Our district crop-protection service sprays flooded rice, where wheeled sprayers bog down and crush the crop.
We need an electric unmanned helicopter with a single main rotor that carries and sprays pesticide.

1. Carry 25 kg of spray liquid.
2. Hover for 22 minutes with empty tanks, and fly for 15 minutes when it takes off full.
3. Weigh no more than 22 kg with batteries and no liquid, so that two people can lift it.
4. Keep the main rotor within 2.7 m across. Stripped for transport, the machine must fit a van space 2.5 m long, 0.8 m wide and 0.9 m high.
5. Spray at least 2 L/min at 3 bar through the 110-02 flat-fan nozzles that we stock (0.8 L/min each at 3 bar), and cover a strip at least 3.5 m wide.
6. Run on our packs: 44.4 V, 16 Ah, 68 x 338 x 84 mm, 3.9 kg, with an SB50 socket on top. One person must be able to change all packs in three minutes, with the drive held off at the machine.
7. Survive a 6 g landing with full tanks.
8. If the motor stops in flight, it must still be steerable down to the ground.
9. Stand spray mist, mud and a daily hosing. Electronics must stay dry, and wetted parts must stand farm chemicals.
10. We plan for 100 machines a year, at a factory cost of about US$9,000 each with packs. Processes and suppliers are open.

# The design

**What 25 kg asks of the rotor**

I size the structure for 50.6 kg at take-off, or 496 N of lift. A 2.4 m rotor sweeps 4.52 m². Ideal hover power is 496^1.5/√(2 × 1.225 × 4.52) = 3.3 kW. With 15% for uneven flow and about 1.5 kW of blade drag, the shaft needs 5.3 kW. At 1,250 rpm (131 rad/s) that is 41 N m.

A rotor at the 2.7 m limit would save about 4% of the power, but would need a boom 150 mm longer, heavier blades and more torque. I stay at 2.4 m.

Two packs in parallel hold 2 × 44.4 × 16 = 1,421 Wh.

**The main choices**

| Question | Chosen | Rejected | Why |
|---|---|---|---|
| Liquid | a 12.5 L tank on each side, on the mast's line | one 25 L belly tank | between the hoops and 400 wide it would be 193 mm deep, leaving 77 mm to the ground |
| Packs | one in the nose, one under the mast | both side by side | 136 mm of packs against an 80 mm frame; the nose pack also balances the boom |
| 12:1 reduction | belt 25:60, then gears 18:90 | one belt stage | a 25-tooth pulley would need a 300-tooth partner, 477 mm across |
| Tail drive | belt with a quarter turn inside the boom | shaft and two bevel pairs | two more gearboxes to buy, seal and grease |
| Blades | spruce on a steel spar | carbon laminate | lighter, but moulds and hand lay-up work against the cost aim |

The tanks join at the pump's strainer, so their levels even out. They stand directly beside the mast, so emptying them barely moves the balance fore and aft.

**Torque at every axis**

| Axis | Needs | Has |
|---|---|---|
| Main rotor | 41 N m, plus 4 for the tail | 56 rated, 72 peak |
| Freewheels | 72/5 = 14.4 N m | 2 × 17 = 34 |
| Each cyclic servo | about 0.4 N m | 1.1 rated, 3.2 peak |
| Tail servo | about 0.2 N m with balance weights | 1.1 rated, 3.2 peak |

At rated torque the gear teeth carry 56/0.0675 = 830 N. On 10 mm of face at module 1.5 that is 830/(10 × 1.5 × 0.308) = 180 MPa at the pinion's root. The flanks press with about 910 MPa, too much for unhardened steel to stand for long, so both gears are case-hardened. They run in grease in a closed case.

The two freewheels sit inside the large belt pulley. If the motor stops, the rotor overruns it and still drives the tail rotor through the countershaft.

The cyclic figure comes from the blades' pull toward flat pitch. That is about 1 N m per blade at 12 degrees, or 26 N in each link, shared by three servos on 20 mm horns.

The tail's pitch slider runs 5.5 mm each way from its middle. With a straight-sided fork on the bellcrank that moves it, the servo would have to stop at 4 mm on the inner side, before the corners of the slider's yoke and the heads of its link screws touch the fork. The fork is therefore cut back by 1.5 mm there, which leaves about 0.8 mm of air at the full stroke.

**Nine kilonewtons on every blade**

A blade of about 0.8 kg, centred 0.66 m out, pulls with 0.8 × 0.66 × 131² = 9 kN. A 14 kN thrust bearing in each grip takes it. The M6 blade bolt shares it between two shear planes, and the one through its thread bears 4,500/20.1 = 224 MPa.

The two-blade head teeters 3 degrees each way on a steel trunnion. The trunnion carries torque and lift, so the rubber dampers only centre it. At full teeter a tip drops 63 mm and its centre line still passes 167 mm above the boom. Lift leaves the mast through the gear hub and reaches a bearing shoulder in the upper deck, then the side plates.

The blade's 10 x 5 steel spar lies ahead of the pitch axis and brings the balance to a quarter of the chord, against flutter.

**Landing on four legs**

At 6 g each leg takes 50.6 × 9.81 × 6/4 = 745 N. If the skids slide freely, the lever from skid to frame is 230 mm. A 16 x 1.2 tube then sees 745 × 230/192 = 890 MPa. Mild steel or aluminium would stay bent. I use 42CrMo4, welded and then hardened and tempered as one. Its usual temper yields at 900 MPa, which leaves only 1%, so the legs are spring-tempered instead. To bear 7 g they must yield at no less than 1,040 MPa, also at the welds, which is still to be proven. The fin reaches 132 mm below the tail rotor's disc and touches first.

**Pieces for 100 machines a year**

| Family | Material | Process and what it asks |
|---|---|---|
| Side plates, fin | 7075 | laser-cut flat; bearing decks are dowelled to the plates |
| Pack trays, tank brackets | 5052 | laser-cut and bent, inner radius equal to thickness |
| Decks, mounts, clamps | 6061 | milled from sawn blocks, mostly two set-ups |
| Head, grips, swash rings | 7075 | turned and milled |
| Mast, spindle | hardened shaft steel | sawn, drilled, hard-chromed |
| Gears | 16MnCr5 | hobbed, case-hardened, bores ground |
| Gear case, avionics box, boom fittings | PA12 | sintered; no tooling |
| Tanks | HDPE | rotation-moulded, 3 mm wall |
| Lids | PP | injection-moulded; the bayonet needs exact ramps |
| Canopy | ASA | vacuum-formed with 3 degrees of draft |
| Main blades, tail blades | spruce, maple | routed and painted |

Motor, speed controller, servos, belts, bearings, autopilot, pump and nozzles are bought.

**Three nozzles, dry electronics**

Three stocked nozzles give 2.4 L/min. Two sit about 1.4 m apart on hollow arms that carry the liquid, and one hangs in the middle. Hose of 8 mm runs from both tanks to strainer, pump, flow meter and manifold. Seals at the tanks' outlets and screws are fluororubber; the lids close on foam rings.

The power board, autopilot and receiver share a gasketed box behind the mast. Each cable passes a grommet sealed with silicone. A membrane vent lets the barometer feel outside air. Long leads in the frame run along the outside of the side plates, tied to bridges between pairs of holes, away from belts and gears.

**Building and servicing**

1. Build the gearbox and servo tower, dowel on the side plates, then push in the mast.
2. Add swashplate, motor, belt and frame bars, then the landing gear.
3. Fit head, boom and tail rotor. Sliding the motor and the boom tightens the two belts.
4. Fit avionics, packs and spray gear, then canopy and blades.

To change packs, the operator presses the latching stop button and takes off the nose cover by four thumb screws. The belly pack slides out to the rear on a sled; the nose pack is freed from two straps, lifted over its tray's lip and drawn out forward.

The main blades fold, but folded they would lie 230 mm above the boom and need a cradle there. For transport they come off instead, by one bolt each. They are 1.1 m long and travel in a padded bag on the van's floor, beside the boom, where 1.2 m is free behind the skids.

**Check against the brief**

| Need | Verdict |
|---|---|
| 1. 25 kg | to be tested: the tanks hold 2 × 12.5 L only when filled well into their necks, and the lift must be flown |
| 2. 22 and 15 min | to be tested: 88% of 1,421 Wh gives 22 min at 3.4 kW, and 15 min at a mean of 5 kW as the tanks empty |
| 3. 22 kg empty | missed: about 25.6 kg |
| 4. Size | met: rotor 2.4 m of 2.7; 2.22 x 0.68 x 0.77 m of 2.5 x 0.8 x 0.9 with main blades and spray arms off |
| 5. Spray | to be tested: the nozzles pass 2.4 L/min at 3 bar and the pump is rated at 3.5 L/min, but its flow at 3 bar and the strip's width must be measured |
| 6. Packs | fit met: the tighter bay is 70.6 x 340 x 86.8 mm for packs of 68 x 338 x 84; power hold-off met by the latching button, which opens the main switch; three minutes to be tested |
| 7. 6 g landing | to be tested by dropping, welds included; the spring-tempered legs are sized for 7 g |
| 8. Motor stop | to be tested; the drive allows it |
| 9. Spray and hosing | to be tested; first, the speed controller, outside the box and near open vent holes, must become a sealed type, and the aluminium arms and elbows and polyurethane hoses must be checked against your chemicals, or replaced |
| 10. Cost | not costed: parts, packs and labour must be priced at 100 a year before release; flat-cut plates, formed canopy, tool-free nylon and wooden blades serve it |

The mass is the price of metal and wood where laminate would be lighter. Before release, 3.6 kg must come off the 17.8 kg that aren't packs. Side plates and boom weigh 1.4 kg, of which carbon laminate at 1.6 g/cm³ instead of 2.8 saves only 0.6 kg; the other 3 kg must be found part by part, even if blades and canopy then need the hand lay-up that I avoided for cost. Blade flutter is estimated to begin no lower than 1,575 rpm, against 1,250 in flight, and needs a whirl test before anyone stands near. With one pack feeding all electronics, its inlet diode is estimated at 127 C against a limit of 150, which also needs measuring. The model doesn't have the savings in mass yet: it still has the full 25.6 kg.

design.py (build123d, millimetres) builds the pieces and their assembly, and ends with product, the parts list, where each made piece names the folder of its shop programs. Its other words: bodies: what moves as one, the first standing still; joins: how the copies of a body hold; joints: a tree, each at 0 in the pose drawn; loops: pins that close a linkage; couples: gears, screws, belts and cables; order: each copy with the way it comes from, and how far; show: about six seconds of the product at work; carries: the load of its use; yearly: how many are made in a year; spec: the ratings, loads, sizes and flows of such a product; drives: what moves each axis; tools: tool points with their payload; balances: it walks, flies, swims or balances; harnesses: wires and cables with their ends, holds and runs, cut to length. Part 1 of 5:

FILE: design.py
"""Single-rotor crop-spraying helicopter, electric, 25 kg of liquid. x is to the right, y forward, the mast stands on x = y = 0."""
import math
from bisect import bisect
from contextlib import contextmanager
from functools import cache
from itertools import accumulate
from statistics import mean

from build123d import *


X, Y, Z = Vector(1, 0, 0), Vector(0, 1, 0), Vector(0, 0, 1)
SIDES = (1, -1)  # right, left
ON_FLOOR = (Align.CENTER, Align.CENTER, Align.MIN)
PITCH = {3: 0.5, 4: 0.7, 5: 0.8, 6: 1, 8: 1.25, 10: 1, 12: 1, 16: 1}  # from M10 they are fine threads, for fittings
CLEAR = {3: 3.4, 4: 4.5, 5: 5.5, 6: 6.6}
LEAD_IN, BOND = 0.5, 0.04  # BOND: the play of a seat or seam that is glued
FLAT, FLAT_L = 0.5, 7  # depth and length of a set screw's flat
DOWEL_D, DOWEL_L, DOWEL_IN, DOWEL_PRESS, DOWEL_SLIP = 3, 10, 6, 2.98, 3.02  # how deep it is pressed into its blind hole, and its two reamed holes
TAPPING_D, TAPPING_PILOT, KEEPER_T = 2.9, 2.3, 0.8  # KEEPER_T: a large washer that overlaps a bearing's ring

# Landing gear
TUBE_D, TUBE_WALL, HOOP_WALL = 16, 0.7, 1.2  # spring-tempered, the four legs bear 7 g with full tanks, and give 15 mm
SKID_X, SKID_Z, SKID_REAR, LOOP_Y, LOOP_R = 270, TUBE_D / 2, -270, 315, 45
HOOP_Y, HOOP_Z, HOOP_R, LEG_LEAN = (195, -145), 260, 80, 25
HOOP_CORNER = SKID_X - (HOOP_Z - SKID_Z) * math.tan(math.radians(LEG_LEAN))
HOOP_FLAT = HOOP_CORNER - HOOP_R * math.tan(math.radians(45 - LEG_LEAN / 2))
COPE_D, COPE_BACK = 16.25, 3  # a notched tube ends this far short of the axis that it sits on
CAP_L, CAP_W, CAP_H, CAP_SCREW, CAP_X, CLAMP_GAP = 36, 16, 12, 13, 30, 0.5

# Frame
HALF_W, SIDE_T, PLATE_T, FRAME_Z, FRAME_TOP, FRAME_REAR, FRAME_TAP = 40, 2.5, 2, 270, 497, -180, 9
OUT_W = HALF_W + SIDE_T
BAR, BAR_HOLE = 10, 20
BLOCK_SCREWS = [(y, FRAME_Z + BAR / 2 - HOOP_Z) for y in (-5, 5)]
PUMP_Y, MANIFOLD_Y, RADAR_BARS_Y, NOSE_BARS_Y, ESC_BARS_Y, GUARD_BARS_Y = (45, 135), 240, (-107, -47), (200, 510), (205, 345), (-172, 0)
BELLY_Z, NOSE_Z, ESC_Z, GUARD_Z = FRAME_Z + BAR, 333, 448, 381  # undersides of the trays
NOSE_RISE, NOSE_PIVOT = 8, Vector(0, 186, 400)  # nose pack and speed controller slope up with the canopy's chin
NOSE_BAY = Pos(NOSE_PIVOT) * Rot(NOSE_RISE, 0, 0) * Pos(-NOSE_PIVOT)
CRADLE_T, CRADLE_W, CRADLE_H, CRADLE_LIP, CRADLE_SLOT = 1.2, 73, 18, 50, (9, 3)  # the packs' channels; CRADLE_SLOT: a strap's level and room
SLED_ENDS, SLED_BAR_Y, SLED_PIN, SLED_HOLE, SLED_HANDLE = (-185, 188), 190, (-171, 290), 5.2, (26, 32)  # SLED_HANDLE: its height and length
SLED_PLAY, SLED_GUIDE, PLUNGER_D, PLUNGER_PITCH, PLUNGER_THREAD = 0.3, 6, 8, 0.75, 4.5
GUARD_T, STOP_Z = 0.8, 21
BARS = [(y, z - BAR / 2) for ys, z in (((*RADAR_BARS_Y, *PUMP_Y, MANIFOLD_Y), BELLY_Z), ((SLED_BAR_Y,), BELLY_Z + CRADLE_H + SLED_PLAY + BAR)) for y in ys]
GUARD_BARS = [(y, GUARD_Z - BAR / 2) for y in GUARD_BARS_Y]
NOSE_BARS, ESC_BARS = ([NOSE_BAY * Pos(0, y, z - BAR / 2) for y in ys] for ys, z in ((NOSE_BARS_Y, NOSE_Z), (ESC_BARS_Y, ESC_Z)))
BAY_SCREWS = [(bar.position.Y, bar.position.Z) for bar in (*NOSE_BARS, *ESC_BARS)]
TRAY_W = 78
TIES = {"nose": (175, 441, Y), "gear front": (48, 421, Y), "gear rear": (-55, 426, Y), "window": (-102, 445, Y), "riser": (-116, 466, Z), "upper": (-143, 466, Z), "middle": (-161, 365, Z), "lower": (-161, 310, Z),
        "keel rear": (-90, 287, Y), "keel front": (10, 287, Y), "tower": (-70, 518, Z)}  # bridges for cable ties in both side plates
TIE_HOLE, TIE_BRIDGE, GEAR_GAP = 3.5, 8, 61
PACK, PACK_Y, STRAP_Y, STRAP_W, STRAP_T = (68, 338, 84), (7, 355), 65, 20, 1.2  # two 6S 16 Ah bricks end to end, 1.9 litres
PACK_SOCKET, PACK_PAD, PACK_ROOM = (12, 156), (56, 324, 3), PACK[1] / 2 + 1
ESC, ESC_Y, ESC_LEADS = (64, 104, 34), 275, 14

# Main drive: belt 25:60, freewheels, case-hardened gears 18:90 in grease
MODULE, GEAR_TEETH, PINION_TEETH, BACKLASH = 1.5, 90, 18, 0.12
COUNTER_Y = -MODULE * (GEAR_TEETH + PINION_TEETH) / 2
BELT_PITCH, BELT_BACK, BELT_W, BELT_Z, MOTOR_TEETH, WHEEL_TEETH, BELT_CENTRES = 5, 1.74, 25, 401, 25, 60, 191.7
MOTOR_Y, MOUNT_Z, MOTOR_PCD, MOUNT_SCREWS, MOTOR_SCREW = COUNTER_Y + BELT_CENTRES, 426, 46, (-18, 18), 19
MOTOR_BEARING, BRIDGE_Z, BRIDGE_T, BRIDGE_X, BRIDGE_LEG, BRIDGE_DOWEL = (10, 22, 6), 377, 7.5, 32, (8, 20), 6.5
DECK_T, DECK_WEB, LOWER_Z, UPPER_Z, SEAT_D, SEAT_BOSS, DECK_R = 12, 6, 420, 478, 27.98, 18, 47  # the seats are 28 N7
LOWER_SCREWS, UPPER_SCREWS, LOWER_DOWELS, UPPER_DOWELS = (30, -35, -97), (67, -69, -97), (22, -89), (73, -89)
DECK_DOWELS = [(y, z + DECK_T / 2) for ys, z in ((LOWER_DOWELS, LOWER_Z), (UPPER_DOWELS, UPPER_Z)) for y in ys]
DOWEL_SLOTS, DOWEL_HOLES, DOWEL_FLOAT = DECK_DOWELS[::2], DECK_DOWELS[1::2], 1  # a deck's rear dowel locates it; the front one only levels it, and has this room lengthwise
HUB_Z = LOWER_Z + DECK_T
HUB_L, HUB_D, HUB_BOLT, HUB_FLANGE, GEAR_PCD, GEAR_W, GEAR_WEB, GEAR_RIM, GEAR_FILLET = UPPER_Z - HUB_Z, 26, 9, 25, 42, 10, 3, 123, 1.5
GEAR_BORE, PINION_W, PINION_HUB, PINION_NECK = HUB_D + 0.03, GEAR_W + 2, 22, 17
PINION_LOW = HUB_FLANGE + (GEAR_WEB - PINION_W) / 2
CASE_FLOOR, CASE_RIM, CASE_WALL, CASE_RIB, CASE_ROOM, CASE_GAP = 15, 34.5, 1.5, 8, 1.5, 0.3  # heights above the lower deck; room round the teeth, and round the hubs
CASE_LEGS, CASE_LUGS = [(0, 32), (28, -42), (-28, -42)], [*((a * 64, b * 37) for a in SIDES for b in SIDES), (0, COUNTER_Y - 20)]
MAST_D, MAST_WALL, MAST_Z, COUNTER_D, COUNTER_Z, FREEWHEEL_SEAT = 15, 4, 421, 12, 391, 15.01  # the freewheels sit on 15 k6
MAST_BEARING, COUNTER_BEARING, FREEWHEEL = (15, 28, 7), (12, 28, 8), (15, 35, 11)
FREEWHEEL_TOP = COUNTER_Z + 2 * FREEWHEEL[2]
KEY_PLAY, SHAFT_KEY, WHEEL_KEY = 0.2, (5, 3, 18, 5.6), (2, 2, 20, 16.9)  # for CSK15PP: width, height, length, and the radius that it lies on

# Rotor head and swashplate
HEAD_Z, AZIMUTH, HOVER_PITCH, ROTOR_R, CHORD = 750, 48, 4.5, 1200, 90
HEAD_W, HEAD_L, HEAD_STEM, STEM_W, MAST_TOP, HEAD_BOLTS = 34, 28, 62, 26, -18, (-30, -48)
SPINDLE_D, DAMPER_D, DAMPER_L, TEETER, TEETER_BUSH = 12, 20, 10, 3, (20, 23, 10)
ROOT_BEARING, GRIP_BEARING, THRUST_BEARING, GRIP_SEATS, THRUST_AT = (12, 28, 8), (12, 24, 6), (12, 26, 9), (30, 72), 82.5  # each blade pulls with 9 kN
SPINDLE_END = THRUST_AT + THRUST_BEARING[2]
GRIP_D, GRIP_BORE, GRIP_FLAT, FORK_AT, FORK_GAP, BLADE_BOLT, GRIP_END = 40, 18, 18, 102, 26, 124, 138  # GRIP_BORE: the abutment of a 51101
ROOT_W, ROOT_T, ROOT_L, DOUBLER_T, ROOT_BUSH, BUSH_CHAMFER = 40, 12, 85, 2, 10, 1
GLUE_LINE, FORK_PLAY = 0.1, 0.08  # a root is bonded in a gauge that leaves it this play in its fork; its glue lines take up the wood's scatter
SPAR_W, SPAR_T, SPAR_X, SPAR_Y, SPAR_KNEE, SPAR_END, SPAR_EYE = 10, 5, 15, -2, 170, 1050, 22  # let into the blade's underside
ARM_R, ARM_SCREWS, TURNBUCKLE = 38, (44, 55), 100
SWASH_Z, SWASH_R, SWASH_DROP, SWASH_BEARING, SWASH_SEAT = 628, 50, 13, (40, 52, 7), -16
SWASH_KEEPERS = (16.8, 29.2)  # radii of the screws that keep the bearing's inner and outer ring
EYE_L, EYE_W, EYE_SPACER, EYE_THREAD = 21, 6, 2, 8  # M3 rod ends
STAND_OFF = EYE_W / 2 + EYE_SPACER
PITCH_LINK = math.hypot(HEAD_Z - SWASH_Z + ARM_R * math.sin(math.radians(HOVER_PITCH)), ARM_R * (1 - math.cos(math.radians(HOVER_PITCH))))
DRIVER_PIVOT, DRIVER_ARM, DRIVER_W, DRIVER_T = (9, -56), 26, 12, 10  # the scissors that turn the swashplate
DRIVER_X, DRIVER_Y, DRIVER_LINK = DRIVER_PIVOT[0] + DRIVER_ARM, (HEAD_W - DRIVER_T) / 2, HEAD_Z + DRIVER_PIVOT[1] - SWASH_Z
STATIONS, SERVO_Z, HORN, HORN_TOP = (90, 210, 330), 535, 20, 16.6
SERVO_MID, SERVO_EAR_T, SERVO_WINDOW = -10.1, 2.5, (41.5, 21)
SERVO_HOLES = [(SERVO_MID + x, y) for x in (-24.75, 24.75) for y in (-5, 5)]  # standard-size servo
SERVO_R, BRACKET_T, TOP_Z, TOP_T = SWASH_R - STAND_OFF - HORN_TOP, 8, 560, 10
BRACKET_SCREWS = (-12.5, 12.5)
GUIDE_Y, GUIDE_T, GUIDE_SCREWS, GUIDE_PIN, GUIDE_PRESS = -50, 5, (-5, 5), (32, 30), 3.98  # the last: the reamed hole that grips the 4 m6 pin

# Tail
BOOM_D, BOOM_WALL, BOOM_Z, BOOM_FRONT, TAIL_Y = 40, 1, 500, -145, -1406
SADDLE_Y, SADDLE_T, SADDLE_H, SADDLE_EAR, SADDLE_SCREW, SADDLE_SIDE = (-160, -270), 14, 28, 16, 25, (-21, -9)
HOUSING_W, SOCKET, PIN_Y, EAR_W, EAR_Z, BELT_WAY = 23, (26, 55), 40, 10, 27, 35
BOOM_L = BOOM_FRONT - TAIL_Y - SOCKET[0]
TAIL_BELT_W, TAIL_TEETH, PULLEY_FACE, PULLEY_FLANGE = 12, 18, 13.6, 1.2
COUNTER_STEP, PULLEY_SCREW = BOOM_Z - PULLEY_FACE / 2 - PULLEY_FLANGE, PULLEY_FACE / 2 + PULLEY_FLANGE + 4  # the front pulley stands on the countershaft's step
TAIL_SHAFT_D, TAIL_BEARING, TAIL_FLANGE, TAIL_HUB_X, TAIL_AZIMUTH, TAIL_R, TAIL_CHORD = 8, (8, 16, 5), 1.1, 72.5, 20, 220, 40
SLIDER_X, SLIDER_BEARING, YOKE_X, YOKE_W, TAIL_ARM, TAIL_LINK_T = 36, (10, 19, 5), 46.5, 9, 16, 6
SLEEVE_CLIP, RING_KEEPERS, STUD_SEAT, STUD_BALL = YOKE_X + 3.5, 13, 15, 5
CLIP_GROOVE = (9.6, 1.1)  # DIN 471 10 x 1
TAIL_GRIP_AT = YOKE_W / 2 + TAIL_LINK_T
TAIL_GRIP_BEARING, TAIL_THRUST, TAIL_SEAT, TAIL_STUB = (6, 12, 4), (6, 12, 4.5), 19.5, 28.5  # each blade pulls with 1.3 kN
TAIL_GRIP_W, TAIL_FORK, TAIL_GAP, TAIL_BOLT, TAIL_GRIP_END, TAIL_ROOT_T, TAIL_BUSH = 17, 34, 13, 44, 50, 5, 5
TAIL_ROOT_W, TAIL_ROOT_L, TAIL_DOUBLER_T, TAIL_WEIGHT = 16, 24, 1, (10, 8)
TAIL_PRESET = 5  # the blades' pitch at mid-stroke, so that it runs from -15 to +25 degrees
CRANK_Y, CRANK_ARM, CRANK_Z, CRANK_T, CRANK_W, CRANK_LUG = 30, 30.4, -32.9, 6, 10, 17  # the arm's arc straddles the shaft, so that both balls bear over the whole stroke
PIVOT_BORE, CRANK_EYE = 4.03, 6.07  # reamed for a 4 mm shoulder and a 6 mm ball
TAIL_SERVO_Y, TAIL_SERVO_POST = -215, 18
ROD_D, ROD_X, ROD_Z = 6, TAIL_SERVO_POST - HALF_W + HORN_TOP + STAND_OFF, CRANK_Z - STAND_OFF
ROD_L = TAIL_SERVO_Y - TAIL_Y - CRANK_Y - 2 * EYE_L - (TURNBUCKLE - 2 * EYE_THREAD)
RING_D, PINCH_X, PINCH_H = 47, 27, 6
COLLAR_Y, STAY_Y, ROD_GUIDE_Y, FIN_Y = -490, -722, -1045, -1320
FIN_X, FIN_T, FIN_SCREWS = 29, 4, ((-18, 17), (-18, -17), (10, 0))
STAY_D, STAY_FOOT_X, STAY_TOP_X, STAY_TOP_Z, LUG_T, LUG_EYE, TONGUE_T, STAY_NECK = 12, 125, 15, 468, 3, (34, -14), 5, 22
STAY_FOOT_Z = HOOP_Z - HOOP_R + math.sqrt(HOOP_R**2 - (STAY_FOOT_X - HOOP_FLAT) ** 2)
STAY_RUN = math.hypot(STAY_FOOT_X - STAY_TOP_X, HOOP_Y[1] - STAY_Y)
STAY_L = math.hypot(STAY_RUN - LUG_EYE[0], STAY_TOP_Z - STAY_FOOT_Z - LUG_EYE[1]) - 2 * STAY_NECK
GPS_Z = 40

# Spray gear
TANK_X, TANK_Z, TANK_WALL, TANK_FLAT, TANK_BOLT, OUTLET_D = 208, 380, 3, 119, 55, 12.5
TANK_SIDE = [(24, -153), (64, -149), (107, -127), (126, -78), (130, -5), (126, 66), (112, 114), (86, 138)]  # radius, height
TANK_NUT, SEAL, SEAL_GAP = 10, (22, 16, 4), 3.2
NECK_R, NECK_TOP, NECK_PLAY, LID_R, LID_HEM = 86, 158, 1.1, 94, -16  # NECK_PLAY: a side, for the 1% by which a rotation moulding strays
NECK_LUG, LID_RAMP, LID_TURN = (24, 3.5, -9), (-37, 1.5), 72  # four bayonet lugs: width, reach, underside below the rim; where a ramp starts, and its rise
SHUT_OFF = 3  # the lean of the lid's windows where the mould's halves shut on each other
LID_WALL, GASKET_R, GASKET_T, GASKET_GAP, LID_VENT, VENT_D, VENT_Z, LID_EYE = 2, 80.5, 3, 2, 20, 4, 15.3, [(-14, 22), (14, 22), (0, 60)]
TRUSS_T, TRUSS_BEND, TRUSS_FLANGE, TRUSS_SCREW, TRUSS_WAIST = 4, 4, 30, (21, 36), 82
BRACE_T, BRACE_W, BRACE_TAB, BRACE_Z = 2, 18, 11, GUARD_Z - BAR / 2
BRACE_LINE = [(BRACE_T / 2, BRACE_TAB), (TRUSS_WAIST - BRACE_TAB, TANK_FLAT - BRACE_T / 2), (TRUSS_WAIST + 8, TANK_FLAT - BRACE_T / 2)]
SPRAY_Y, DIHEDRAL, SPRAY_D, SPRAY_WALL, SPRAY_RISE, SPRAY_FROM, SPRAY_TO = 240, 9, 14, 2.5, 26, -26, 462
PORT_D, PORT_DEPTH, ELBOW_W, ELBOW_PORT = 10, 8, 20, 11
MANIFOLD_W, MANIFOLD_H, MANIFOLD_FLANGE, MANIFOLD_IN, MANIFOLD_OUT = 14, 100, 8, -38, -70
PUMP_Z, PUMP_PORT_Y, PUMP_REAR, RADAR_Y, LAMP_X, LAMP_SEAT = 236, 38, 20, mean(RADAR_BARS_Y), 78, 18

# Avionics
BOX, BOX_Y, BOX_Z, BOX_WALL, BOX_RIM, BOX_SCREW = (78, 206, 56), -179, BOOM_Z + SADDLE_H, 1.5, 3, 12
AVIONICS_Z, BOX_TOP = BOX_Z + BOX_WALL, BOX_Z + BOX[2]
BOX_LUGS = [(s * (BOX[0] / 2 + BOX_RIM + 3.5), BOX_Y + y) for s in SIDES for y in (-84, 0, 84)]
ENTRY_Z, ENTRY_HOLE, ENTRY_BORE = 571, 10, 7
ENTRIES = {"front": (Y, 18), "right": (Y, -12), "left": (Y, -27), "supply": (X, -106), "spray": (X, -194), "throttle": (-X, -120), "radar": (-X, -200), "aerial": (-Y, -20)}  # wall, and place along it
BOX_VENT, BOX_VENT_HOLE, BOX_VENT_D, BOX_VENT_T = (18, BOX_Y - BOX[1] / 2, 556), 12, 21.5, 0.3  # a stick-on membrane on the rear wall
BOARD, BOARD_Y, BOARD_HOLES, BOARD_POST = (72, 132, 1.6), -145, (62, 122), 8
PILOT, PILOT_X, PILOT_Y, PILOT_PAD, RECEIVER, RECEIVER_X = (44, 60, 20), -10, -246, (44, 38, 3), (18, 34, 10), 25
PILOT_SOCKETS = {"board": ("JST PH 12", -6, 20, 26.4), "radar": ("JST GH 4", -13, 2, 6.6), "aerial": ("JST GH 6", -12, -18, 9.2), "receiver": ("JST GH 3", 12, -18, 5.4)}  # plug, x, y, width
PHASES = (-24, -13, -2)  # across the speed controller's rear face

# Canopy rows: y, half width, bottom, top, fullness above and below, height of the widest line
SKIN = [(COLLAR_Y - 10, 25, 450, 525.5, 2.2, 3, 497), (-430, 40, 380, 543, 2.4, 3, 488), (-375, 53, 330, 560, 2.6, 3.5, 482), (-352, 58, 311, 584, 2.65, 3.8, 481), (-330, 63, 295, 606, 2.7, 4, 480),
        (-270, 74, 270, 628, 2.8, 4, 480), (-200, 80, 258, 643, 2.8, 4, 486), (-100, 80, 256, 658, 2.8, 4.5, 528), (0, 80, 256, 665, 2.8, 5, 528), (100, 80, 256, 656, 2.8, 5, 480), (200, 80, 258, 630, 2.8, 5, 424),
        (320, 80, 278, 600, 2.7, 5, 420), (450, 72, 322, 562, 2.6, 4.5, 424), (595, 57, 354, 532, 2.5, 4.2, 430)]
NOSE_DOME, SKIN_WALL, SKIN_DRAFT, SEAM, SEAM_Y, MIDDLE_SEAM, MAST_CUT = 60, 1.5, 3, 0.8, 54, 0.15, (-52, 646)
PANEL_EDGE = [(COLLAR_Y, 482), (-430, 458), (-340, 420), (-272, 376), (-235, 376), (-180, 396), (30, 572)]  # lower edge, with the arch over the tank
COWL_EDGE = [(-385, 548), (-290, 524), (-170, 582), (-70, 610), (SEAM_Y, 618)]
NOSE_EDGE = [(75, 572), (160, 440), (168, 315), (215, 282), (300, 292)]
PANEL_POSTS, NOSE_POSTS = ((-192, 484), (-85, 520)), ((195, 426), (310, 420))
NOSE_VENT_D, NOSE_VENTS = 12, [(290 + 22 * k, 505 - 5 * k) for k in range(5)]  # air for the speed controller
GROMMET_X, GROMMET_H, GROMMET_HOLE = 76.5, 5.5, 8
COWL_POSTS, COWL_SEAT_T, TRIM_R = (640, 620), 1.7, 9


def at(origin, z=Z, x=None):
    """A place whose own z and x point the given ways."""
    return Location(Plane(origin=Vector(origin), z_dir=z, x_dir=x))


def outline(points, plane=Plane.XY, radius=0):
    """A closed outline on a plane, with its corners rounded."""
    twice_area = sum(a[0] * b[1] - a[1] * b[0] for a, b in zip(points, [*points[1:], points[0]]))
    with BuildSketch(plane) as sketch:
        Polygon(*(points if twice_area > 0 else points[::-1]), align=None)
        if radius:
            fillet(sketch.vertices(), radius)
    return sketch.sketch


def turned(points, mode=Mode.ADD):
    """Revolves a half section (radius, z) about z."""
    return revolve(outline(points, Plane.XZ), Axis.Z, mode=mode)


def sleeve(outer, inner, z0, z1, edge=0):
    """A ring or rod along z, its outer edges broken."""
    r = outer / 2
    rim = [(r - edge, z0), (r, z0 + edge), (r, z1 - edge), (r - edge, z1)] if edge else [(r, z0), (r, z1)]
    turned([(inner / 2, z0), *rim, (inner / 2, z1)])


def sink(places, points):
    """Cuts a turned hollow (radius, z below the face) at each place."""
    with BuildPart() as tool:
        turned(points)
    with Locations(*places):
        add(tool.part, mode=Mode.SUBTRACT)


def bored(places, d, depth, edge=0):
    """Flat-bottomed or through holes, with a lead-in."""
    mouth = [(d / 2 + edge, 0), (d / 2, -edge)] if edge else [(d / 2, 0)]
    sink(places, [(0, 0), *mouth, (d / 2, -depth), (0, -depth)])


def drilled(places, d, depth):
    """Blind holes that end in the drill's point."""
    sink(places, [(0, 0), (d / 2, 0), (d / 2, -depth), (0, -depth - 0.3 * d)])


def tapped(places, d, depth):
    """Blind threads; the core hole runs three pitches deeper."""
    bored(places, d, depth)
    drilled(places, d - PITCH[d], depth + 3 * PITCH[d])


def dowelled(places):
    """Blind reamed holes."""
    drilled(places, DOWEL_PRESS, DOWEL_IN + 1)


def screw_flats(d, *levels):
    """Seats for set screws, on a shaft's +y side."""
    with Locations(*[(0, d / 2, z) for z in levels]):
        Box(d, 2 * FLAT, FLAT_L, mode=Mode.SUBTRACT)


def side_faces(spots):
    """Places (y, z) on both faces that lie on the side plates."""
    return [at((s * HALF_W, y, z), X * s) for s in SIDES for y, z in spots]


def side_taps(spots):
    tapped(side_faces(spots), 4, FRAME_TAP)


def gear_outline(teeth, z):
    """Involute teeth of 20 degrees, the first on +x."""
    pitch = MODULE * teeth / 2
    base, root, tip = pitch * math.cos(math.radians(20)), pitch - 1.25 * MODULE, pitch + MODULE
    involute = lambda r: math.tan(math.acos(base / r)) - math.acos(base / r)
    half = lambda r: (math.pi * MODULE / 2 - BACKLASH) / (2 * pitch) + involute(pitch) - involute(max(r, base))
    radii = [max(root, base) + (tip - max(root, base)) * k / 4 for k in range(5)]
    point = lambda k, r, side: (r * math.cos(a := 2 * math.pi * k / teeth + side * half(r)), r * math.sin(a), z)
    edges = []
    for k in range(teeth):
        for side in SIDES:
            edges.append(Edge.make_spline([Vector(point(k, r, side)) for r in radii]))
            if base > root:
                edges.append(Edge.make_line(point(k, root, side), point(k, base, side)))
        edges.append(Edge.make_three_point_arc(point(k, tip, -1), point(k, tip, 0), point(k, tip, 1)))
        edges.append(Edge.make_three_point_arc(point(k, root, 1), point(k + 0.5, root, 0), point(k + 1, root, -1)))
    return Face(Wire(edges))


def tower_screws(z, across=BRACKET_SCREWS):
    """Where the three servo brackets are screwed to the decks."""
    return [Rot(0, 0, a) * Pos(SERVO_R - BRACKET_T / 2, t - HORN, z) for a in STATIONS for t in across]


def tower_dowels(z):
    return tower_screws(z, (0,))


def stay_plane(s):
    """The upright plane of a stay's lug: its origin in the rear hoop, x toward the boom, y up."""
    run = Vector(s * (STAY_TOP_X - STAY_FOOT_X), STAY_Y - HOOP_Y[1], 0).normalized()
    return at((s * STAY_FOOT_X, HOOP_Y[1], STAY_FOOT_Z), run.cross(Z), run)


def stay_eye(s, top, out):
    """A stay's lower or upper bolt, so far outside the lug's middle; z points outward."""
    u, v = (STAY_RUN, STAY_TOP_Z - STAY_FOOT_Z) if top else LUG_EYE
    return stay_plane(s) * at((u, v, -s * out), Z * -s, X)


TAIL_SERVO = at((TAIL_SERVO_POST - HALF_W, TAIL_SERVO_Y, BOOM_Z + ROD_Z - HORN), X, -Y)


# ---------------------------------------------------------------- landing gear

def make_hoop():
    """Origin: the middle of the top run."""
    lean = math.radians(LEG_LEAN)
    foot = (SKID_X - COPE_BACK * math.sin(lean), SKID_Z - HOOP_Z + COPE_BACK * math.cos(lean))
    with BuildPart() as hoop:
        with BuildLine(Plane.XZ) as path:
            FilletPolyline((-foot[0], foot[1]), (-HOOP_CORNER, 0), (HOOP_CORNER, 0), foot, radius=HOOP_R)
        with BuildSketch(Plane((-foot[0], 0, foot[1]), z_dir=(math.sin(lean), 0, math.cos(lean)))):
            Circle(TUBE_D / 2)
            Circle(TUBE_D / 2 - HOOP_WALL, mode=Mode.SUBTRACT)
        sweep(path=path.line)
        bored([at((s * SKID_X, TUBE_D, SKID_Z - HOOP_Z), Y) for s in SIDES], COPE_D, 2 * TUBE_D)  # notched for the skids
    return hoop.part


def make_skid():
    """Its toe loops back on to the front hoop."""
    with BuildPart() as skid:
        with BuildLine(Plane.YZ) as path:
            Line((SKID_REAR, 0), (LOOP_Y, 0))
            ThreePointArc((LOOP_Y, 0), (LOOP_Y + LOOP_R, LOOP_R), (LOOP_Y, 2 * LOOP_R))
            Line((LOOP_Y, 2 * LOOP_R), (HOOP_Y[0] + COPE_BACK, 2 * LOOP_R))
        with BuildSketch(Plane((0, SKID_REAR, 0), z_dir=Y)):
            Circle(TUBE_D / 2)
            Circle(TUBE_D / 2 - TUBE_WALL, mode=Mode.SUBTRACT)
        sweep(path=path.line)
        bored([(0, HOOP_Y[0], 2 * LOOP_R + TUBE_D)], COPE_D, 2 * TUBE_D)  # notched for the hoop's leg
    return skid.part


def make_stay_lug():
    with BuildPart() as lug:
        with BuildSketch():
            SlotCenterPoint((LUG_EYE[0] / 2, LUG_EYE[1] / 2), LUG_EYE, 14)
            Ellipse(9.1, 8.1, rotation=59, mode=Mode.SUBTRACT)  # the hoop passes at a slant
            with Locations(LUG_EYE):
                Circle(CLEAR[4] / 2, mode=Mode.SUBTRACT)
        extrude(amount=LUG_T / 2, both=True)
    return lug.part


def tube_seat(width, height, edge=1):
    """A block over a landing-gear tube that runs along x."""
    with BuildSketch(Plane.YZ) as section:
        with Locations((0, (height + CLAMP_GAP) / 2)):
            Rectangle(CAP_L, height - CLAMP_GAP)
        if edge:
            chamfer(section.vertices().group_by(Axis.Y)[-1], edge)
        Circle(TUBE_D / 2, mode=Mode.SUBTRACT)
    extrude(section.sketch, amount=width / 2, both=True)


def make_tube_cap():
    with BuildPart() as cap:
        tube_seat(CAP_W, CAP_H)
        bored([(0, s * CAP_SCREW, CAP_H) for s in SIDES], CLEAR[4], CAP_H)
    return cap.part


def make_hoop_block():
    top = BELLY_Z - HOOP_Z
    with BuildPart() as block:
        tube_seat(2 * HALF_W, top, edge=0)
        with Locations(*[(0, s * CAP_L / 2, top) for s in SIDES]):
            Box(2 * HALF_W, CAP_L - 2 * BAR, 2 * BAR, mode=Mode.SUBTRACT)
        with BuildSketch():
            with GridLocations(0, CAP_L + 8, 1, 2):
                RectangleRounded(40, 24, 5.5)
        extrude(amount=top, mode=Mode.SUBTRACT)
        bored([(a * CAP_X, b * CAP_SCREW, top) for a in SIDES for b in SIDES], 4, top)  # M4
        side_taps(BLOCK_SCREWS)
        for s in SIDES:  # cheeks that guide the belly sled
            half = [(s * HALF_W, BAR / 2), (s * (HALF_W - 1), BAR / 2), (s * (CRADLE_W / 2 + SLED_PLAY), BAR / 4)]
            extrude(outline([*half, *[(x, -y) for x, y in half[::-1]]], Plane.XY.offset(top)), amount=SLED_GUIDE)
    return block.part


def make_lamp_holder():
    with BuildPart() as holder:
        tube_seat(CAP_W, LAMP_SEAT)
        tapped([at((0, s * CAP_SCREW, CLAMP_GAP), -Z) for s in SIDES], 4, 9)
        bored([(0, 0, LAMP_SEAT)], 8, LAMP_SEAT)  # M8
    return holder.part


# ---------------------------------------------------------------- frame

def make_side_plate():
    """Drawn at its own y and z, from x = 0 outward."""
    edge = [(FRAME_REAR, FRAME_Z), (256, FRAME_Z), (524, 368), (522, 386), (344, 474), (190, 452), (160, 452), (90, FRAME_TOP), (GEAR_GAP, FRAME_TOP), (GEAR_GAP, 436), (-GEAR_GAP, 436),
            (-GEAR_GAP, 530), (-96, 530), (-125, FRAME_TOP), (-280, FRAME_TOP), (-280, 462), (-238, 422), (FRAME_REAR, 410)]
    windows = [[(-118, 382), (-10, 382), (-10, 417), (-118, 417)], [(-112, 298), (-8, 298), (-8, 368), (-112, 368)], [(8, 306), (100, 408), (8, 408)], [(22, 298), (112, 298), (112, 398)],
               [(155, 340), (228, 343), (228, 414), (155, 414)], [(240, 344), (301, 353), (301, 453), (240, 445)], [(319, 355), (505, 381), (340, 459), (319, 456)],
               [(214, 286), (258, 286), (460, 358), (214, 323)], [(124, 288), (178, 288), (178, 326), (124, 326)], [(-162, 433), (-112, 433), (-112, 456), (-162, 456)],
               [(-148, 298), (-122, 298), (-122, 330), (-148, 330)], [(84, 448), (144, 448), (84, 486)]]  # the fifth lets a hand reach the belly pack's plug
    screws = [*BARS, *BAY_SCREWS, *GUARD_BARS, *PANEL_POSTS, *NOSE_POSTS]
    screws += [(y + dy, HOOP_Z + dz) for y in HOOP_Y for dy, dz in BLOCK_SCREWS]
    screws += [(y, LOWER_Z + DECK_T / 2) for y in LOWER_SCREWS] + [(y, UPPER_Z + DECK_T / 2) for y in UPPER_SCREWS]
    screws += [(y, BOOM_Z + dz) for y in SADDLE_Y for dz in SADDLE_SIDE]
    screws += [(a * (TANK_FLAT + TRUSS_SCREW[0]), TANK_Z + b * TRUSS_SCREW[1]) for a in SIDES for b in SIDES]
    servo = TAIL_SERVO.position
    with BuildPart() as plate:
        with BuildSketch(Plane.YZ):
            add(outline(edge, radius=3))
            for window in windows:
                add(outline(window, radius=6), mode=Mode.SUBTRACT)
            with Locations(*screws):
                Circle(CLEAR[4] / 2, mode=Mode.SUBTRACT)
            with Locations(*DOWEL_HOLES):
                Circle(DOWEL_SLIP / 2, mode=Mode.SUBTRACT)
            with Locations(*DOWEL_SLOTS):
                SlotCenterToCenter(DOWEL_FLOAT, DOWEL_SLIP, mode=Mode.SUBTRACT)
            with Locations(SLED_PIN):
                Circle(PLUNGER_D / 2, mode=Mode.SUBTRACT)  # M8 x 0.75
            with Locations(*[(MOTOR_Y + y - 1, MOUNT_Z + DECK_T / 2) for y in MOUNT_SCREWS]):
                SlotCenterToCenter(5, CLEAR[4], mode=Mode.SUBTRACT)  # the motor slides to tighten its belt
            with Locations(*[(y + s * way.Z * TIE_BRIDGE / 2, z + s * way.Y * TIE_BRIDGE / 2) for y, z, way in TIES.values() for s in SIDES]):
                Circle(TIE_HOLE / 2, mode=Mode.SUBTRACT)
            with Locations((servo.Y - SERVO_MID, servo.Z)):
                RectangleRounded(*SERVO_WINDOW, 1.6, mode=Mode.SUBTRACT)
            with Locations(*[(servo.Y - u, servo.Z - v) for u, v in SERVO_HOLES]):
                Circle(CLEAR[3] / 2, mode=Mode.SUBTRACT)
        extrude(amount=SIDE_T)
    return plate.part


def make_frame_bar():
    with BuildPart() as bar:
        Box(2 * HALF_W, BAR, BAR)
        side_taps([(0, 0)])
        bored([(s * BAR_HOLE, 0, BAR / 2) for s in SIDES], 4, BAR)  # M4
    return bar.part


def tray(rear, front, screws, windows, thick):
    """A flat shelf between the side plates, drawn at its own y."""
    with BuildSketch() as sheet:
        with Locations((0, (rear + front) / 2)):
            RectangleRounded(TRAY_W, front - rear, 4)
        with Locations(*screws):
            Circle(CLEAR[4] / 2, mode=Mode.SUBTRACT)
        for y in windows:
            with Locations((0, y)):
                RectangleRounded(50, 50, 8, mode=Mode.SUBTRACT)
    extrude(sheet.sketch, amount=thick)


def bent(points, plane, thick, width):
    """A strip along a middle line on a plane, bent with an inner radius of its thickness."""
    with BuildLine(plane) as middle:
        FilletPolyline(*points, radius=1.5 * thick)
    path = middle.wire()
    sweep(Face.make_rect(width, thick, Plane(path @ 0, x_dir=plane.z_dir, z_dir=path % 0)), path)


def bar_screws(ys):
    return [(s * BAR_HOLE, y) for y in ys for s in SIDES]


CRADLE_WINDOWS, CRADLE_CORNER, CRADLE_RELIEF, SLED_GRIP = ((-108, -36, 36, 108), (36, 56)), 8, (2, 5), (42, 20)


def cradle(rear, front, handle=()):
    """A channel for a pack, with a lip at each end of it, and slots in its walls for the straps. Origin: under the pack's middle."""
    t, wall, lip = CRADLE_T / 2, (CRADLE_W - CRADLE_T) / 2, PACK_ROOM + CRADLE_T / 2
    bent([(-wall, CRADLE_H), (-wall, t), (wall, t), (wall, CRADLE_H)], Plane.XZ.offset(-(rear + front) / 2), CRADLE_T, front - rear)
    with Locations(*[(0, s * (PACK_ROOM - CRADLE_RELIEF[1] + 20), 0) for s in SIDES]):
        Box(CRADLE_LIP + 2 * CRADLE_RELIEF[0], 40, 4 * CRADLE_T, mode=Mode.SUBTRACT)
    back = [(-lip - handle[1], handle[0]), (-lip, handle[0])] if handle else [(-lip, CRADLE_H - 4)]
    bent([*back, (-lip, t), (lip, t), (lip, CRADLE_H - 4)], Plane.YZ, CRADLE_T, CRADLE_LIP)
    with BuildSketch() as windows:
        with Locations(*[(0, y) for y in CRADLE_WINDOWS[0]]):
            RectangleRounded(*CRADLE_WINDOWS[1], CRADLE_CORNER)
    extrude(windows.sketch, amount=CRADLE_T, mode=Mode.SUBTRACT)
    with BuildSketch(Plane.YZ) as slots:
        with Locations(*[(s * STRAP_Y, CRADLE_SLOT[0]) for s in SIDES]):
            SlotCenterToCenter(STRAP_W + 1, CRADLE_SLOT[1])
    extrude(slots.sketch, amount=CRADLE_W, both=True, mode=Mode.SUBTRACT)


def make_belly_sled():
    """Pulls out to the rear with its pack. Its walls run in under a frame bar, and a sprung plunger in each side plate locks it."""
    with BuildPart() as sled:
        cradle(*SLED_ENDS, SLED_HANDLE)
        bored([at((CRADLE_W / 2, SLED_PIN[0] - PACK_Y[0], SLED_PIN[1] - BELLY_Z), X)], SLED_HOLE, CRADLE_W)
        with BuildSketch(Plane((0, -PACK_ROOM - SLED_HANDLE[1] / 2 - 1, 0))):
            SlotOverall(*SLED_GRIP)
        extrude(amount=2 * SLED_HANDLE[0], mode=Mode.SUBTRACT)
    return sled.part


def make_nose_tray():
    with BuildPart() as shelf:
        cradle(-PACK_ROOM, PACK_ROOM)
        bored([(x, y - PACK_Y[1], CRADLE_T) for x, y in bar_screws(NOSE_BARS_Y)], CLEAR[4], CRADLE_T)
    return shelf.part


def make_belt_guard():
    """Lies between the belly pack's straps and the belt drive."""
    with BuildPart() as guard:
        tray(GUARD_BARS_Y[0] - BAR / 2, MOTOR_Y - 20, bar_screws(GUARD_BARS_Y), (), GUARD_T)
    return guard.part


STOP_LINE, STOP_W, STOP_HOLE = [(7, PLATE_T / 2), (-9, PLATE_T / 2), (-9, STOP_Z + 16)], 52, 16.2


def make_stop_bracket():
    """Origin: between its screws."""
    with BuildPart() as bracket:
        bent(STOP_LINE, Plane.YZ, PLATE_T, STOP_W)
        bored([(s * BAR_HOLE, 0, PLATE_T) for s in SIDES], CLEAR[4], PLATE_T)
        bored([at((0, 0, STOP_Z), Y)], STOP_HOLE, 20)
    return bracket.part


def make_controller_tray():
    with BuildPart() as shelf:
        tray(ESC_BARS_Y[0] - 8, ESC_BARS_Y[1] + 8, bar_screws(ESC_BARS_Y), (ESC_Y - 30, ESC_Y + 30), PLATE_T)
    return shelf.part


def box_plan(z, grow, lugs=False):
    """The avionics box's outline, so much larger all round."""
    with BuildSketch(Plane.XY.offset(z)) as plan:
        with Locations((0, BOX_Y)):
            RectangleRounded(BOX[0] + 2 * grow, BOX[1] + 2 * grow, 5 + grow)
        for x, y in BOX_LUGS if lugs else ():
            SlotCenterPoint((x - math.copysign(3, x), y), (x, y), 7)
    return plan.sketch


def entry(name, out=0):
    """Where a cable passes the avionics box's wall, so far outside the wall's middle; z points outward."""
    way, along = ENTRIES[name]
    middle = Vector(0, along, ENTRY_Z) if way.X else Vector(along, BOX_Y, ENTRY_Z)
    return at(middle + way * ((BOX[0 if way.X else 1] - BOX_WALL) / 2 + out), way)


def make_avionics_box():
    """Keeps spray and wash water off the board, the autopilot and the receiver. Drawn at its own place."""
    posts = [Pos(0, BOARD_Y, AVIONICS_Z) * p for p in GridLocations(*BOARD_HOLES, 2, 2).locations]
    with BuildPart() as box:
        extrude(box_plan(BOX_Z, 0), amount=BOX[2])
        extrude(box_plan(BOX_TOP, BOX_RIM, True), amount=-3)
        with Locations(*[(x, y, BOX_TOP + GASKET_GAP - 5) for x, y in BOX_LUGS]):
            Cylinder(3.3, 10)  # the cover stops on them, which sets the gasket's squeeze
            Hole(TAPPING_PILOT / 2)
        extrude(box_plan(AVIONICS_Z, -BOX_WALL), amount=BOX[2], mode=Mode.SUBTRACT)
        with Locations(*posts):
            Cylinder(3.3, BOARD_POST, align=ON_FLOOR)
        bored([p * Pos(0, 0, BOARD_POST) for p in posts], TAPPING_PILOT, BOARD_POST + 0.5)
        bored([(s * BOX_SCREW, y, AVIONICS_Z) for s in SIDES for y in SADDLE_Y], CLEAR[4], BOX_WALL)
        bored([entry(name, BOX_WALL) for name in ENTRIES], ENTRY_HOLE, 2 * BOX_WALL)
        bored([at(BOX_VENT, -Y)], BOX_VENT_HOLE, BOX_WALL)  # lets the barometer feel the air outside
    return box.part


def make_box_gasket():
    with BuildPart() as gasket:
        extrude(box_plan(0, BOX_RIM), amount=GASKET_T)
        extrude(box_plan(0, -BOX_WALL), amount=GASKET_T, mode=Mode.SUBTRACT)
    return gasket.part


def make_box_cover():
    """Its two posts carry the top cowl. Drawn at its own place."""
    low = BOX_TOP + GASKET_GAP
    with BuildPart() as cover:
        extrude(box_plan(low, BOX_RIM, True), amount=BOX_WALL)
        extrude(box_plan(low, BOX_RIM), amount=6)
        extrude(box_plan(low + BOX_WALL, BOX_RIM - BOX_WALL), amount=6, mode=Mode.SUBTRACT)  # leaves a rib over the gasket
        for y, top in zip(SADDLE_Y, COWL_POSTS):
            with Locations((0, y, low)):
                Cone(7, 4.6, top - low, align=ON_FLOOR)
                Box(BOX[0] + 2 * BOX_RIM - BOX_WALL, 2, 6, align=ON_FLOOR)
        bored(COWL_SEATS, 5, 8)  # for heat-set inserts
        bored([(x, y, low + BOX_WALL) for x, y in BOX_LUGS], TAPPING_D + 0.2, BOX_WALL)
    return cover.part


def make_power_board():
    with BuildPart() as board:
        with BuildSketch():
            RectangleRounded(*BOARD[:2], 3)
            with GridLocations(*BOARD_HOLES, 2, 2):
                Circle(1.6, mode=Mode.SUBTRACT)
        extrude(amount=BOARD[2])
    return board.part


def make_canopy_post():
    length = GROMMET_X - OUT_W
    with BuildPart() as post:
        sleeve(9, 0, 0, length, LEAD_IN)
        tapped([at((0, 0, 0), -Z), (0, 0, length)], 4, FRAME_TAP)
    return post.part


# ---------------------------------------------------------------- main drive

def deck_seats(z, way):
    """Seats for the mast's and the countershaft's bearings, with shoulders for their outer rings."""
    for y, size in ((0, MAST_BEARING), (COUNTER_Y, COUNTER_BEARING)):
        bored([at((0, y, z), way)], SEAT_D, size[2], LEAD_IN)
        bored([at((0, y, z), way)], SEAT_D - 4, DECK_T)


def make_lower_deck():
    with BuildPart() as deck:
        with BuildSketch():
            with Locations((0, -32.5)):
                RectangleRounded(2 * HALF_W, 141, 3)
            with Locations((0, COUNTER_Y / 2)):
                RectangleRounded(24, 40, 8, mode=Mode.SUBTRACT)
            for y, length in ((-6, 46), (-66, 36)):
                with Locations(*[(s * HALF_W, y) for s in SIDES]):
                    RectangleRounded(42, length, 8, mode=Mode.SUBTRACT)
            with Locations(*CASE_LEGS):
                Circle(1.5, mode=Mode.SUBTRACT)  # M3
        extrude(amount=DECK_T)
        deck_seats(DECK_T, Z)
        side_taps([(y, DECK_T / 2) for y in LOWER_SCREWS])
        dowelled(side_faces([(y, DECK_T / 2) for y in LOWER_DOWELS]))
    return deck.part


def make_upper_deck():
    """Its seats open downward, so that it carries the rotor's lift on a shoulder."""
    with BuildPart() as deck:
        with BuildSketch() as plan:
            with Locations((0, -13)):
                RectangleRounded(2 * HALF_W, 180, 2)
            Circle(DECK_R)
            fillet(plan.vertices().filter_by_position(Axis.Y, -30, 30).filter_by(lambda v: abs(abs(v.X) - HALF_W) < 0.01), 6)
            with Locations((0, MOTOR_Y)):
                Circle(38, mode=Mode.SUBTRACT)  # room for the motor
            with Locations((0, 48), (0, -54)):
                SlotOverall(48, 14, mode=Mode.SUBTRACT)
        extrude(amount=DECK_T)
        with BuildSketch():
            RectangleRounded(73, 124, 6)
            Circle(DECK_R - 3)
            Circle(SEAT_BOSS, mode=Mode.SUBTRACT)
        extrude(amount=DECK_T - DECK_WEB, mode=Mode.SUBTRACT)
        deck_seats(0, -Z)
        bored(tower_screws(DECK_T), CLEAR[3], DECK_T)
        bored(tower_dowels(DECK_T), DOWEL_SLIP, DECK_T)
        side_taps([(y, DECK_T / 2) for y in UPPER_SCREWS])
        dowelled(side_faces([(y, DECK_T / 2) for y in UPPER_DOWELS]))
    return deck.part


def make_top_block():
    with BuildPart() as block:
        with BuildSketch() as plan:
            Circle(DECK_R)
            Polygon((-10, GUIDE_Y), (10, GUIDE_Y), (30, -34), (-30, -34), align=None)
            with PolarLocations(31, 3, start_angle=STATIONS[0] + 32):
                Circle(7, mode=Mode.SUBTRACT)
            with PolarLocations(SWASH_R, 3, start_angle=STATIONS[0] - 2):
                Circle(11, mode=Mode.SUBTRACT)  # the servo links pass here
        extrude(amount=DECK_WEB)
        Cylinder(SEAT_BOSS, TOP_T, align=ON_FLOOR)
        with Locations((0, GUIDE_Y, 0)):
            Box(20, 6, TOP_T, align=(Align.CENTER, Align.MIN, Align.MIN))  # carries the swash guide
        bored([(0, 0, TOP_T)], SEAT_D, MAST_BEARING[2], LEAD_IN)
        bored([(0, 0, TOP_T)], SEAT_D - 4, TOP_T)
        bored(tower_screws(DECK_WEB), CLEAR[3], DECK_WEB)
        bored(tower_dowels(DECK_WEB), DOWEL_SLIP, DECK_WEB)
        tapped([at((x, GUIDE_Y, TOP_T / 2), -Y) for x in GUIDE_SCREWS], 3, 6)
    return block.part


def bridge_dowels(z):
    return [Pos(s * BRIDGE_X, s * BRIDGE_DOWEL, z) for s in SIDES]


def make_motor_mount():
    with BuildPart() as mount:
        with BuildSketch():
            RectangleRounded(2 * HALF_W, 54, 3)
            Circle(12.5, mode=Mode.SUBTRACT)  # takes the motor's pilot
            with PolarLocations(MOTOR_PCD / 2, 4, start_angle=45):
                Circle(CLEAR[4] / 2, mode=Mode.SUBTRACT)
        extrude(amount=DECK_T)
        side_taps([(y, DECK_T / 2) for y in MOUNT_SCREWS])
        bored([(s * BRIDGE_X, 0, DECK_T) for s in SIDES], 4, DECK_T)  # M4
        bored(bridge_dowels(DECK_T), DOWEL_SLIP, DECK_T)
    return mount.part


def make_motor_bridge():
    """Holds a third bearing beyond the motor's pulley, against the belt's pull."""
    high = MOUNT_Z - BRIDGE_Z
    with BuildPart() as bridge:
        with BuildSketch() as plan:
            Rectangle(2 * BRIDGE_X + BRIDGE_LEG[0], BRIDGE_LEG[1])
            Circle(14.5)
            fillet(plan.vertices().filter_by_position(Axis.X, -12, 12), 8)
        extrude(amount=BRIDGE_T)
        with GridLocations(2 * BRIDGE_X, 0, 2, 1):
            Box(*BRIDGE_LEG, high, align=ON_FLOOR)
        bored([(0, 0, BRIDGE_T)], MOTOR_BEARING[1] - 0.02, MOTOR_BEARING[2], LEAD_IN)  # 22 N7
        bored([(0, 0, BRIDGE_T)], MOTOR_BEARING[1] - 3, BRIDGE_T)
        bored([(s * BRIDGE_X, 0, high) for s in SIDES], CLEAR[4], high)
        dowelled(bridge_dowels(high))
    return bridge.part


def make_mast():
    """Drawn at its own height."""
    with BuildPart() as mast:
        sleeve(MAST_D, MAST_D - 2 * MAST_WALL, MAST_Z, HEAD_Z + MAST_TOP, 0.3)
        bored([at((MAST_D, 0, z), X) for z in (HUB_Z + HUB_BOLT, *(HEAD_Z + b for b in HEAD_BOLTS))], 5.1, 2 * MAST_D)
    return mast.part


def make_mast_collar():
    with BuildPart() as collar:
        turned([(7.52, LEAD_IN), (8.02, 0), (9.5, 0), (9.5, 1), (13.5, 1), (13.5, 9.5), (13, 10), (7.52, 10)])
        bored([at((13.5, 0, 5.5), X)], 4, 8)  # M4
    return collar.part


def make_gear_hub():
    """Fills the gap between two inner rings, and so locates the mast."""
    r, bore = HUB_D / 2, MAST_D / 2 + 0.01
    with BuildPart() as hub:
        turned([(bore, 0), (9.5, 0), (9.5, 1), (r, 1), (r, HUB_FLANGE - 6), (27, HUB_FLANGE - 6), (27, HUB_FLANGE), (r, HUB_FLANGE), (r, HUB_L - 2), (r - 1, HUB_L - 1),
                (9.5, HUB_L - 1), (9.5, HUB_L), (bore + LEAD_IN, HUB_L), (bore, HUB_L - LEAD_IN)])
        bored([Pos(0, 0, HUB_FLANGE) * p for p in PolarLocations(GEAR_PCD / 2, 6, 30).locations], 4, 6)  # M4
        bored([at((r, 0, HUB_BOLT), X)], 5.1, HUB_D)
    return hub.part


def make_main_gear():
    """Origin: the middle of the web."""
    with BuildPart() as gear:
        extrude(gear_outline(GEAR_TEETH, -GEAR_W / 2), amount=GEAR_W, dir=Z)
        bored([at((0, 0, s * GEAR_W / 2), Z * s) for s in SIDES], GEAR_RIM, (GEAR_W - GEAR_WEB) / 2)
        fillet(gear.edges().filter_by(GeomType.CIRCLE).filter_by_position(Axis.Z, -GEAR_WEB, GEAR_WEB), GEAR_FILLET)
        Hole(GEAR_BORE / 2)
        with PolarLocations(GEAR_PCD / 2, 6, 30 + AZIMUTH):
            Hole(CLEAR[4] / 2)
        with PolarLocations(43, 6, AZIMUTH):
            Hole(16)
    return gear.part

def make_pinion():
    hub, neck = PINION_HUB / 2, PINION_NECK / 2
    with BuildPart() as pinion:
        turned([(0, 0), (neck, 0), (neck, 1), (hub, 1), (hub, PINION_LOW), (neck, PINION_LOW), (neck, HUB_L), (0, HUB_L)])
        extrude(gear_outline(PINION_TEETH, PINION_LOW), amount=PINION_W, dir=Z)
        fillet([edge for edge in pinion.edges().filter_by_position(Axis.Z, PINION_LOW, PINION_LOW + PINION_W) if edge.is_closed], 0.55)
        bored([at((0, 0, 0), -Z)], COUNTER_D + 0.02, HUB_L, LEAD_IN)
        bored([at((0, hub, HUB_BOLT), Y)], 4, PINION_HUB)
    return pinion.part


def case_plan(z, wall):
    """The gear case's outline round both gears; with a wall, it has the lugs for the lid's screws."""
    with BuildSketch(Plane.XY.offset(z)) as plan:
        for y, teeth in ((0, GEAR_TEETH), (COUNTER_Y, PINION_TEETH)):
            with Locations((0, y)):
                Circle(MODULE * (teeth / 2 + 1) + CASE_ROOM + wall)
        if wall:
            with Locations(*CASE_LUGS):
                Circle(3.3)
    return plan.sketch


def gap_seals(hubs, z0, z1):
    """Collars that run close round the hubs of gear and pinion, and keep the grease in."""
    for y, d in zip((0, COUNTER_Y), hubs):
        with Locations((0, y, z0)):
            Cylinder(d / 2 + CASE_GAP + CASE_WALL, z1 - z0, align=ON_FLOOR)
            Cylinder(d / 2 + CASE_GAP, z1 - z0, align=ON_FLOOR, mode=Mode.SUBTRACT)


def make_gear_case():
    """Stands on three legs on the lower deck, and holds the gears' grease."""
    with BuildPart() as tub:
        extrude(case_plan(CASE_FLOOR, CASE_WALL), amount=CASE_RIM - CASE_FLOOR)
        extrude(case_plan(CASE_FLOOR + CASE_WALL, 0), amount=CASE_RIM, mode=Mode.SUBTRACT)
        gap_seals((HUB_D, PINION_HUB), CASE_FLOOR, CASE_FLOOR + 3.3)
        with Locations(*CASE_LEGS):
            Cylinder(4.5, CASE_FLOOR, align=ON_FLOOR)
            Hole(CLEAR[3] / 2)
        bored([(x, y, CASE_RIM) for x, y in CASE_LUGS], TAPPING_PILOT, 10)
    return tub.part


def make_gear_cover():
    with BuildPart() as cover:
        extrude(case_plan(0, CASE_WALL), amount=CASE_WALL)
        with PolarLocations(0, 3, angular_range=180):
            Box(MODULE * GEAR_TEETH, CASE_WALL, CASE_RIB, align=ON_FLOOR)
        gap_seals((HUB_D, PINION_NECK), 0, CASE_RIB)
        bored([(x, y, CASE_WALL) for x, y in CASE_LUGS], TAPPING_D + 0.2, CASE_WALL)
    return cover.part


def key_seat(key, play=0, mode=Mode.ADD):
    """A round-ended key beside the z axis, on +y, level with the freewheels."""
    width, height, length, radius = key
    with BuildSketch(Plane((0, radius, COUNTER_Z + FREEWHEEL[2]), x_dir=Z, z_dir=Y)) as plan:
        SlotOverall(length + play, width)
    extrude(plan.sketch, amount=height, mode=mode)


def make_countershaft():
    """Drawn at its own height; the freewheels stand on its head."""
    r, step, top, seat = COUNTER_D / 2, COUNTER_STEP, BOOM_Z + 17, FREEWHEEL_SEAT / 2
    with BuildPart() as shaft:
        turned([(0, COUNTER_Z - 4), (9.5, COUNTER_Z - 4), (9.5, COUNTER_Z), (seat, COUNTER_Z), (seat, FREEWHEEL_TOP - 0.8), (seat - LEAD_IN, FREEWHEEL_TOP - 0.3), (r, FREEWHEEL_TOP - 0.3),
                (r, step - LEAD_IN), (r - LEAD_IN, step), (4, step), (4, top - LEAD_IN), (4 - LEAD_IN, top), (0, top)])
        key_seat(SHAFT_KEY, KEY_PLAY, Mode.SUBTRACT)
        bored([at((0, r, HUB_Z + HUB_BOLT), Y)], 4, COUNTER_D)
        screw_flats(8, BOOM_Z + PULLEY_SCREW)
    return shaft.part


def make_freewheel_spacer():
    length = HUB_Z - COUNTER_BEARING[2] - FREEWHEEL_TOP
    with BuildPart() as spacer:
        turned([(6.05, 0), (9.5, 0), (9.5, 3), (8.5, 4), (8.5, length), (6.05, length)])
    return spacer.part


# ---------------------------------------------------------------- swashplate and its servos

def make_servo_bracket():
    """In the servo's own frame: x is up."""
    low, high = UPPER_Z + DECK_T - SERVO_Z, TOP_Z - SERVO_Z
    with BuildPart() as bracket:
        with BuildSketch():
            with Locations(((low + high) / 2, 0)):
                Rectangle(high - low, 33)
            with Locations((SERVO_MID, 0)):
                RectangleRounded(*SERVO_WINDOW, 1.8, mode=Mode.SUBTRACT)
            with Locations(*SERVO_HOLES):
                Circle(1.5, mode=Mode.SUBTRACT)  # M3
        extrude(amount=-BRACKET_T)
        tapped([at((x, y, -BRACKET_T / 2), X * s) for x, s in ((low, -1), (high, 1)) for y in BRACKET_SCREWS], 3, 9)
        dowelled([at((x, 0, -BRACKET_T / 2), X * s) for x, s in ((low, -1), (high, 1))])
    return bracket.part


def make_swash_guide():
    """Origin: between its screws; y is up."""
    pin = SWASH_Z - SWASH_DROP - TOP_Z - TOP_T / 2
    with BuildPart() as guide:
        with BuildSketch():
            add(outline([(-10, -5), (10, -5), (10, 8), (7, pin + 21), (-7, pin + 21), (-10, 8)], radius=2))
            with Locations((0, pin)):
                SlotCenterToCenter(28, 4.2, rotation=90, mode=Mode.SUBTRACT)
            with Locations(*[(x, 0) for x in GUIDE_SCREWS]):
                Circle(CLEAR[3] / 2, mode=Mode.SUBTRACT)
        extrude(amount=GUIDE_T)
    return guide.part


def spider(hub, arms, z, width=10):
    """A disc with arms (angle, length), blended into it."""
    with BuildSketch(Plane.XY.offset(z)) as plan:
        Circle(hub)
        for angle, length in arms:
            Rectangle(length, width, rotation=angle, align=(Align.MIN, Align.CENTER))
        fillet([v for e in plan.edges().filter_by(GeomType.LINE) for v in e.vertices() if math.hypot(v.X, v.Y) < hub + 0.01], 6)
    return plan.sketch
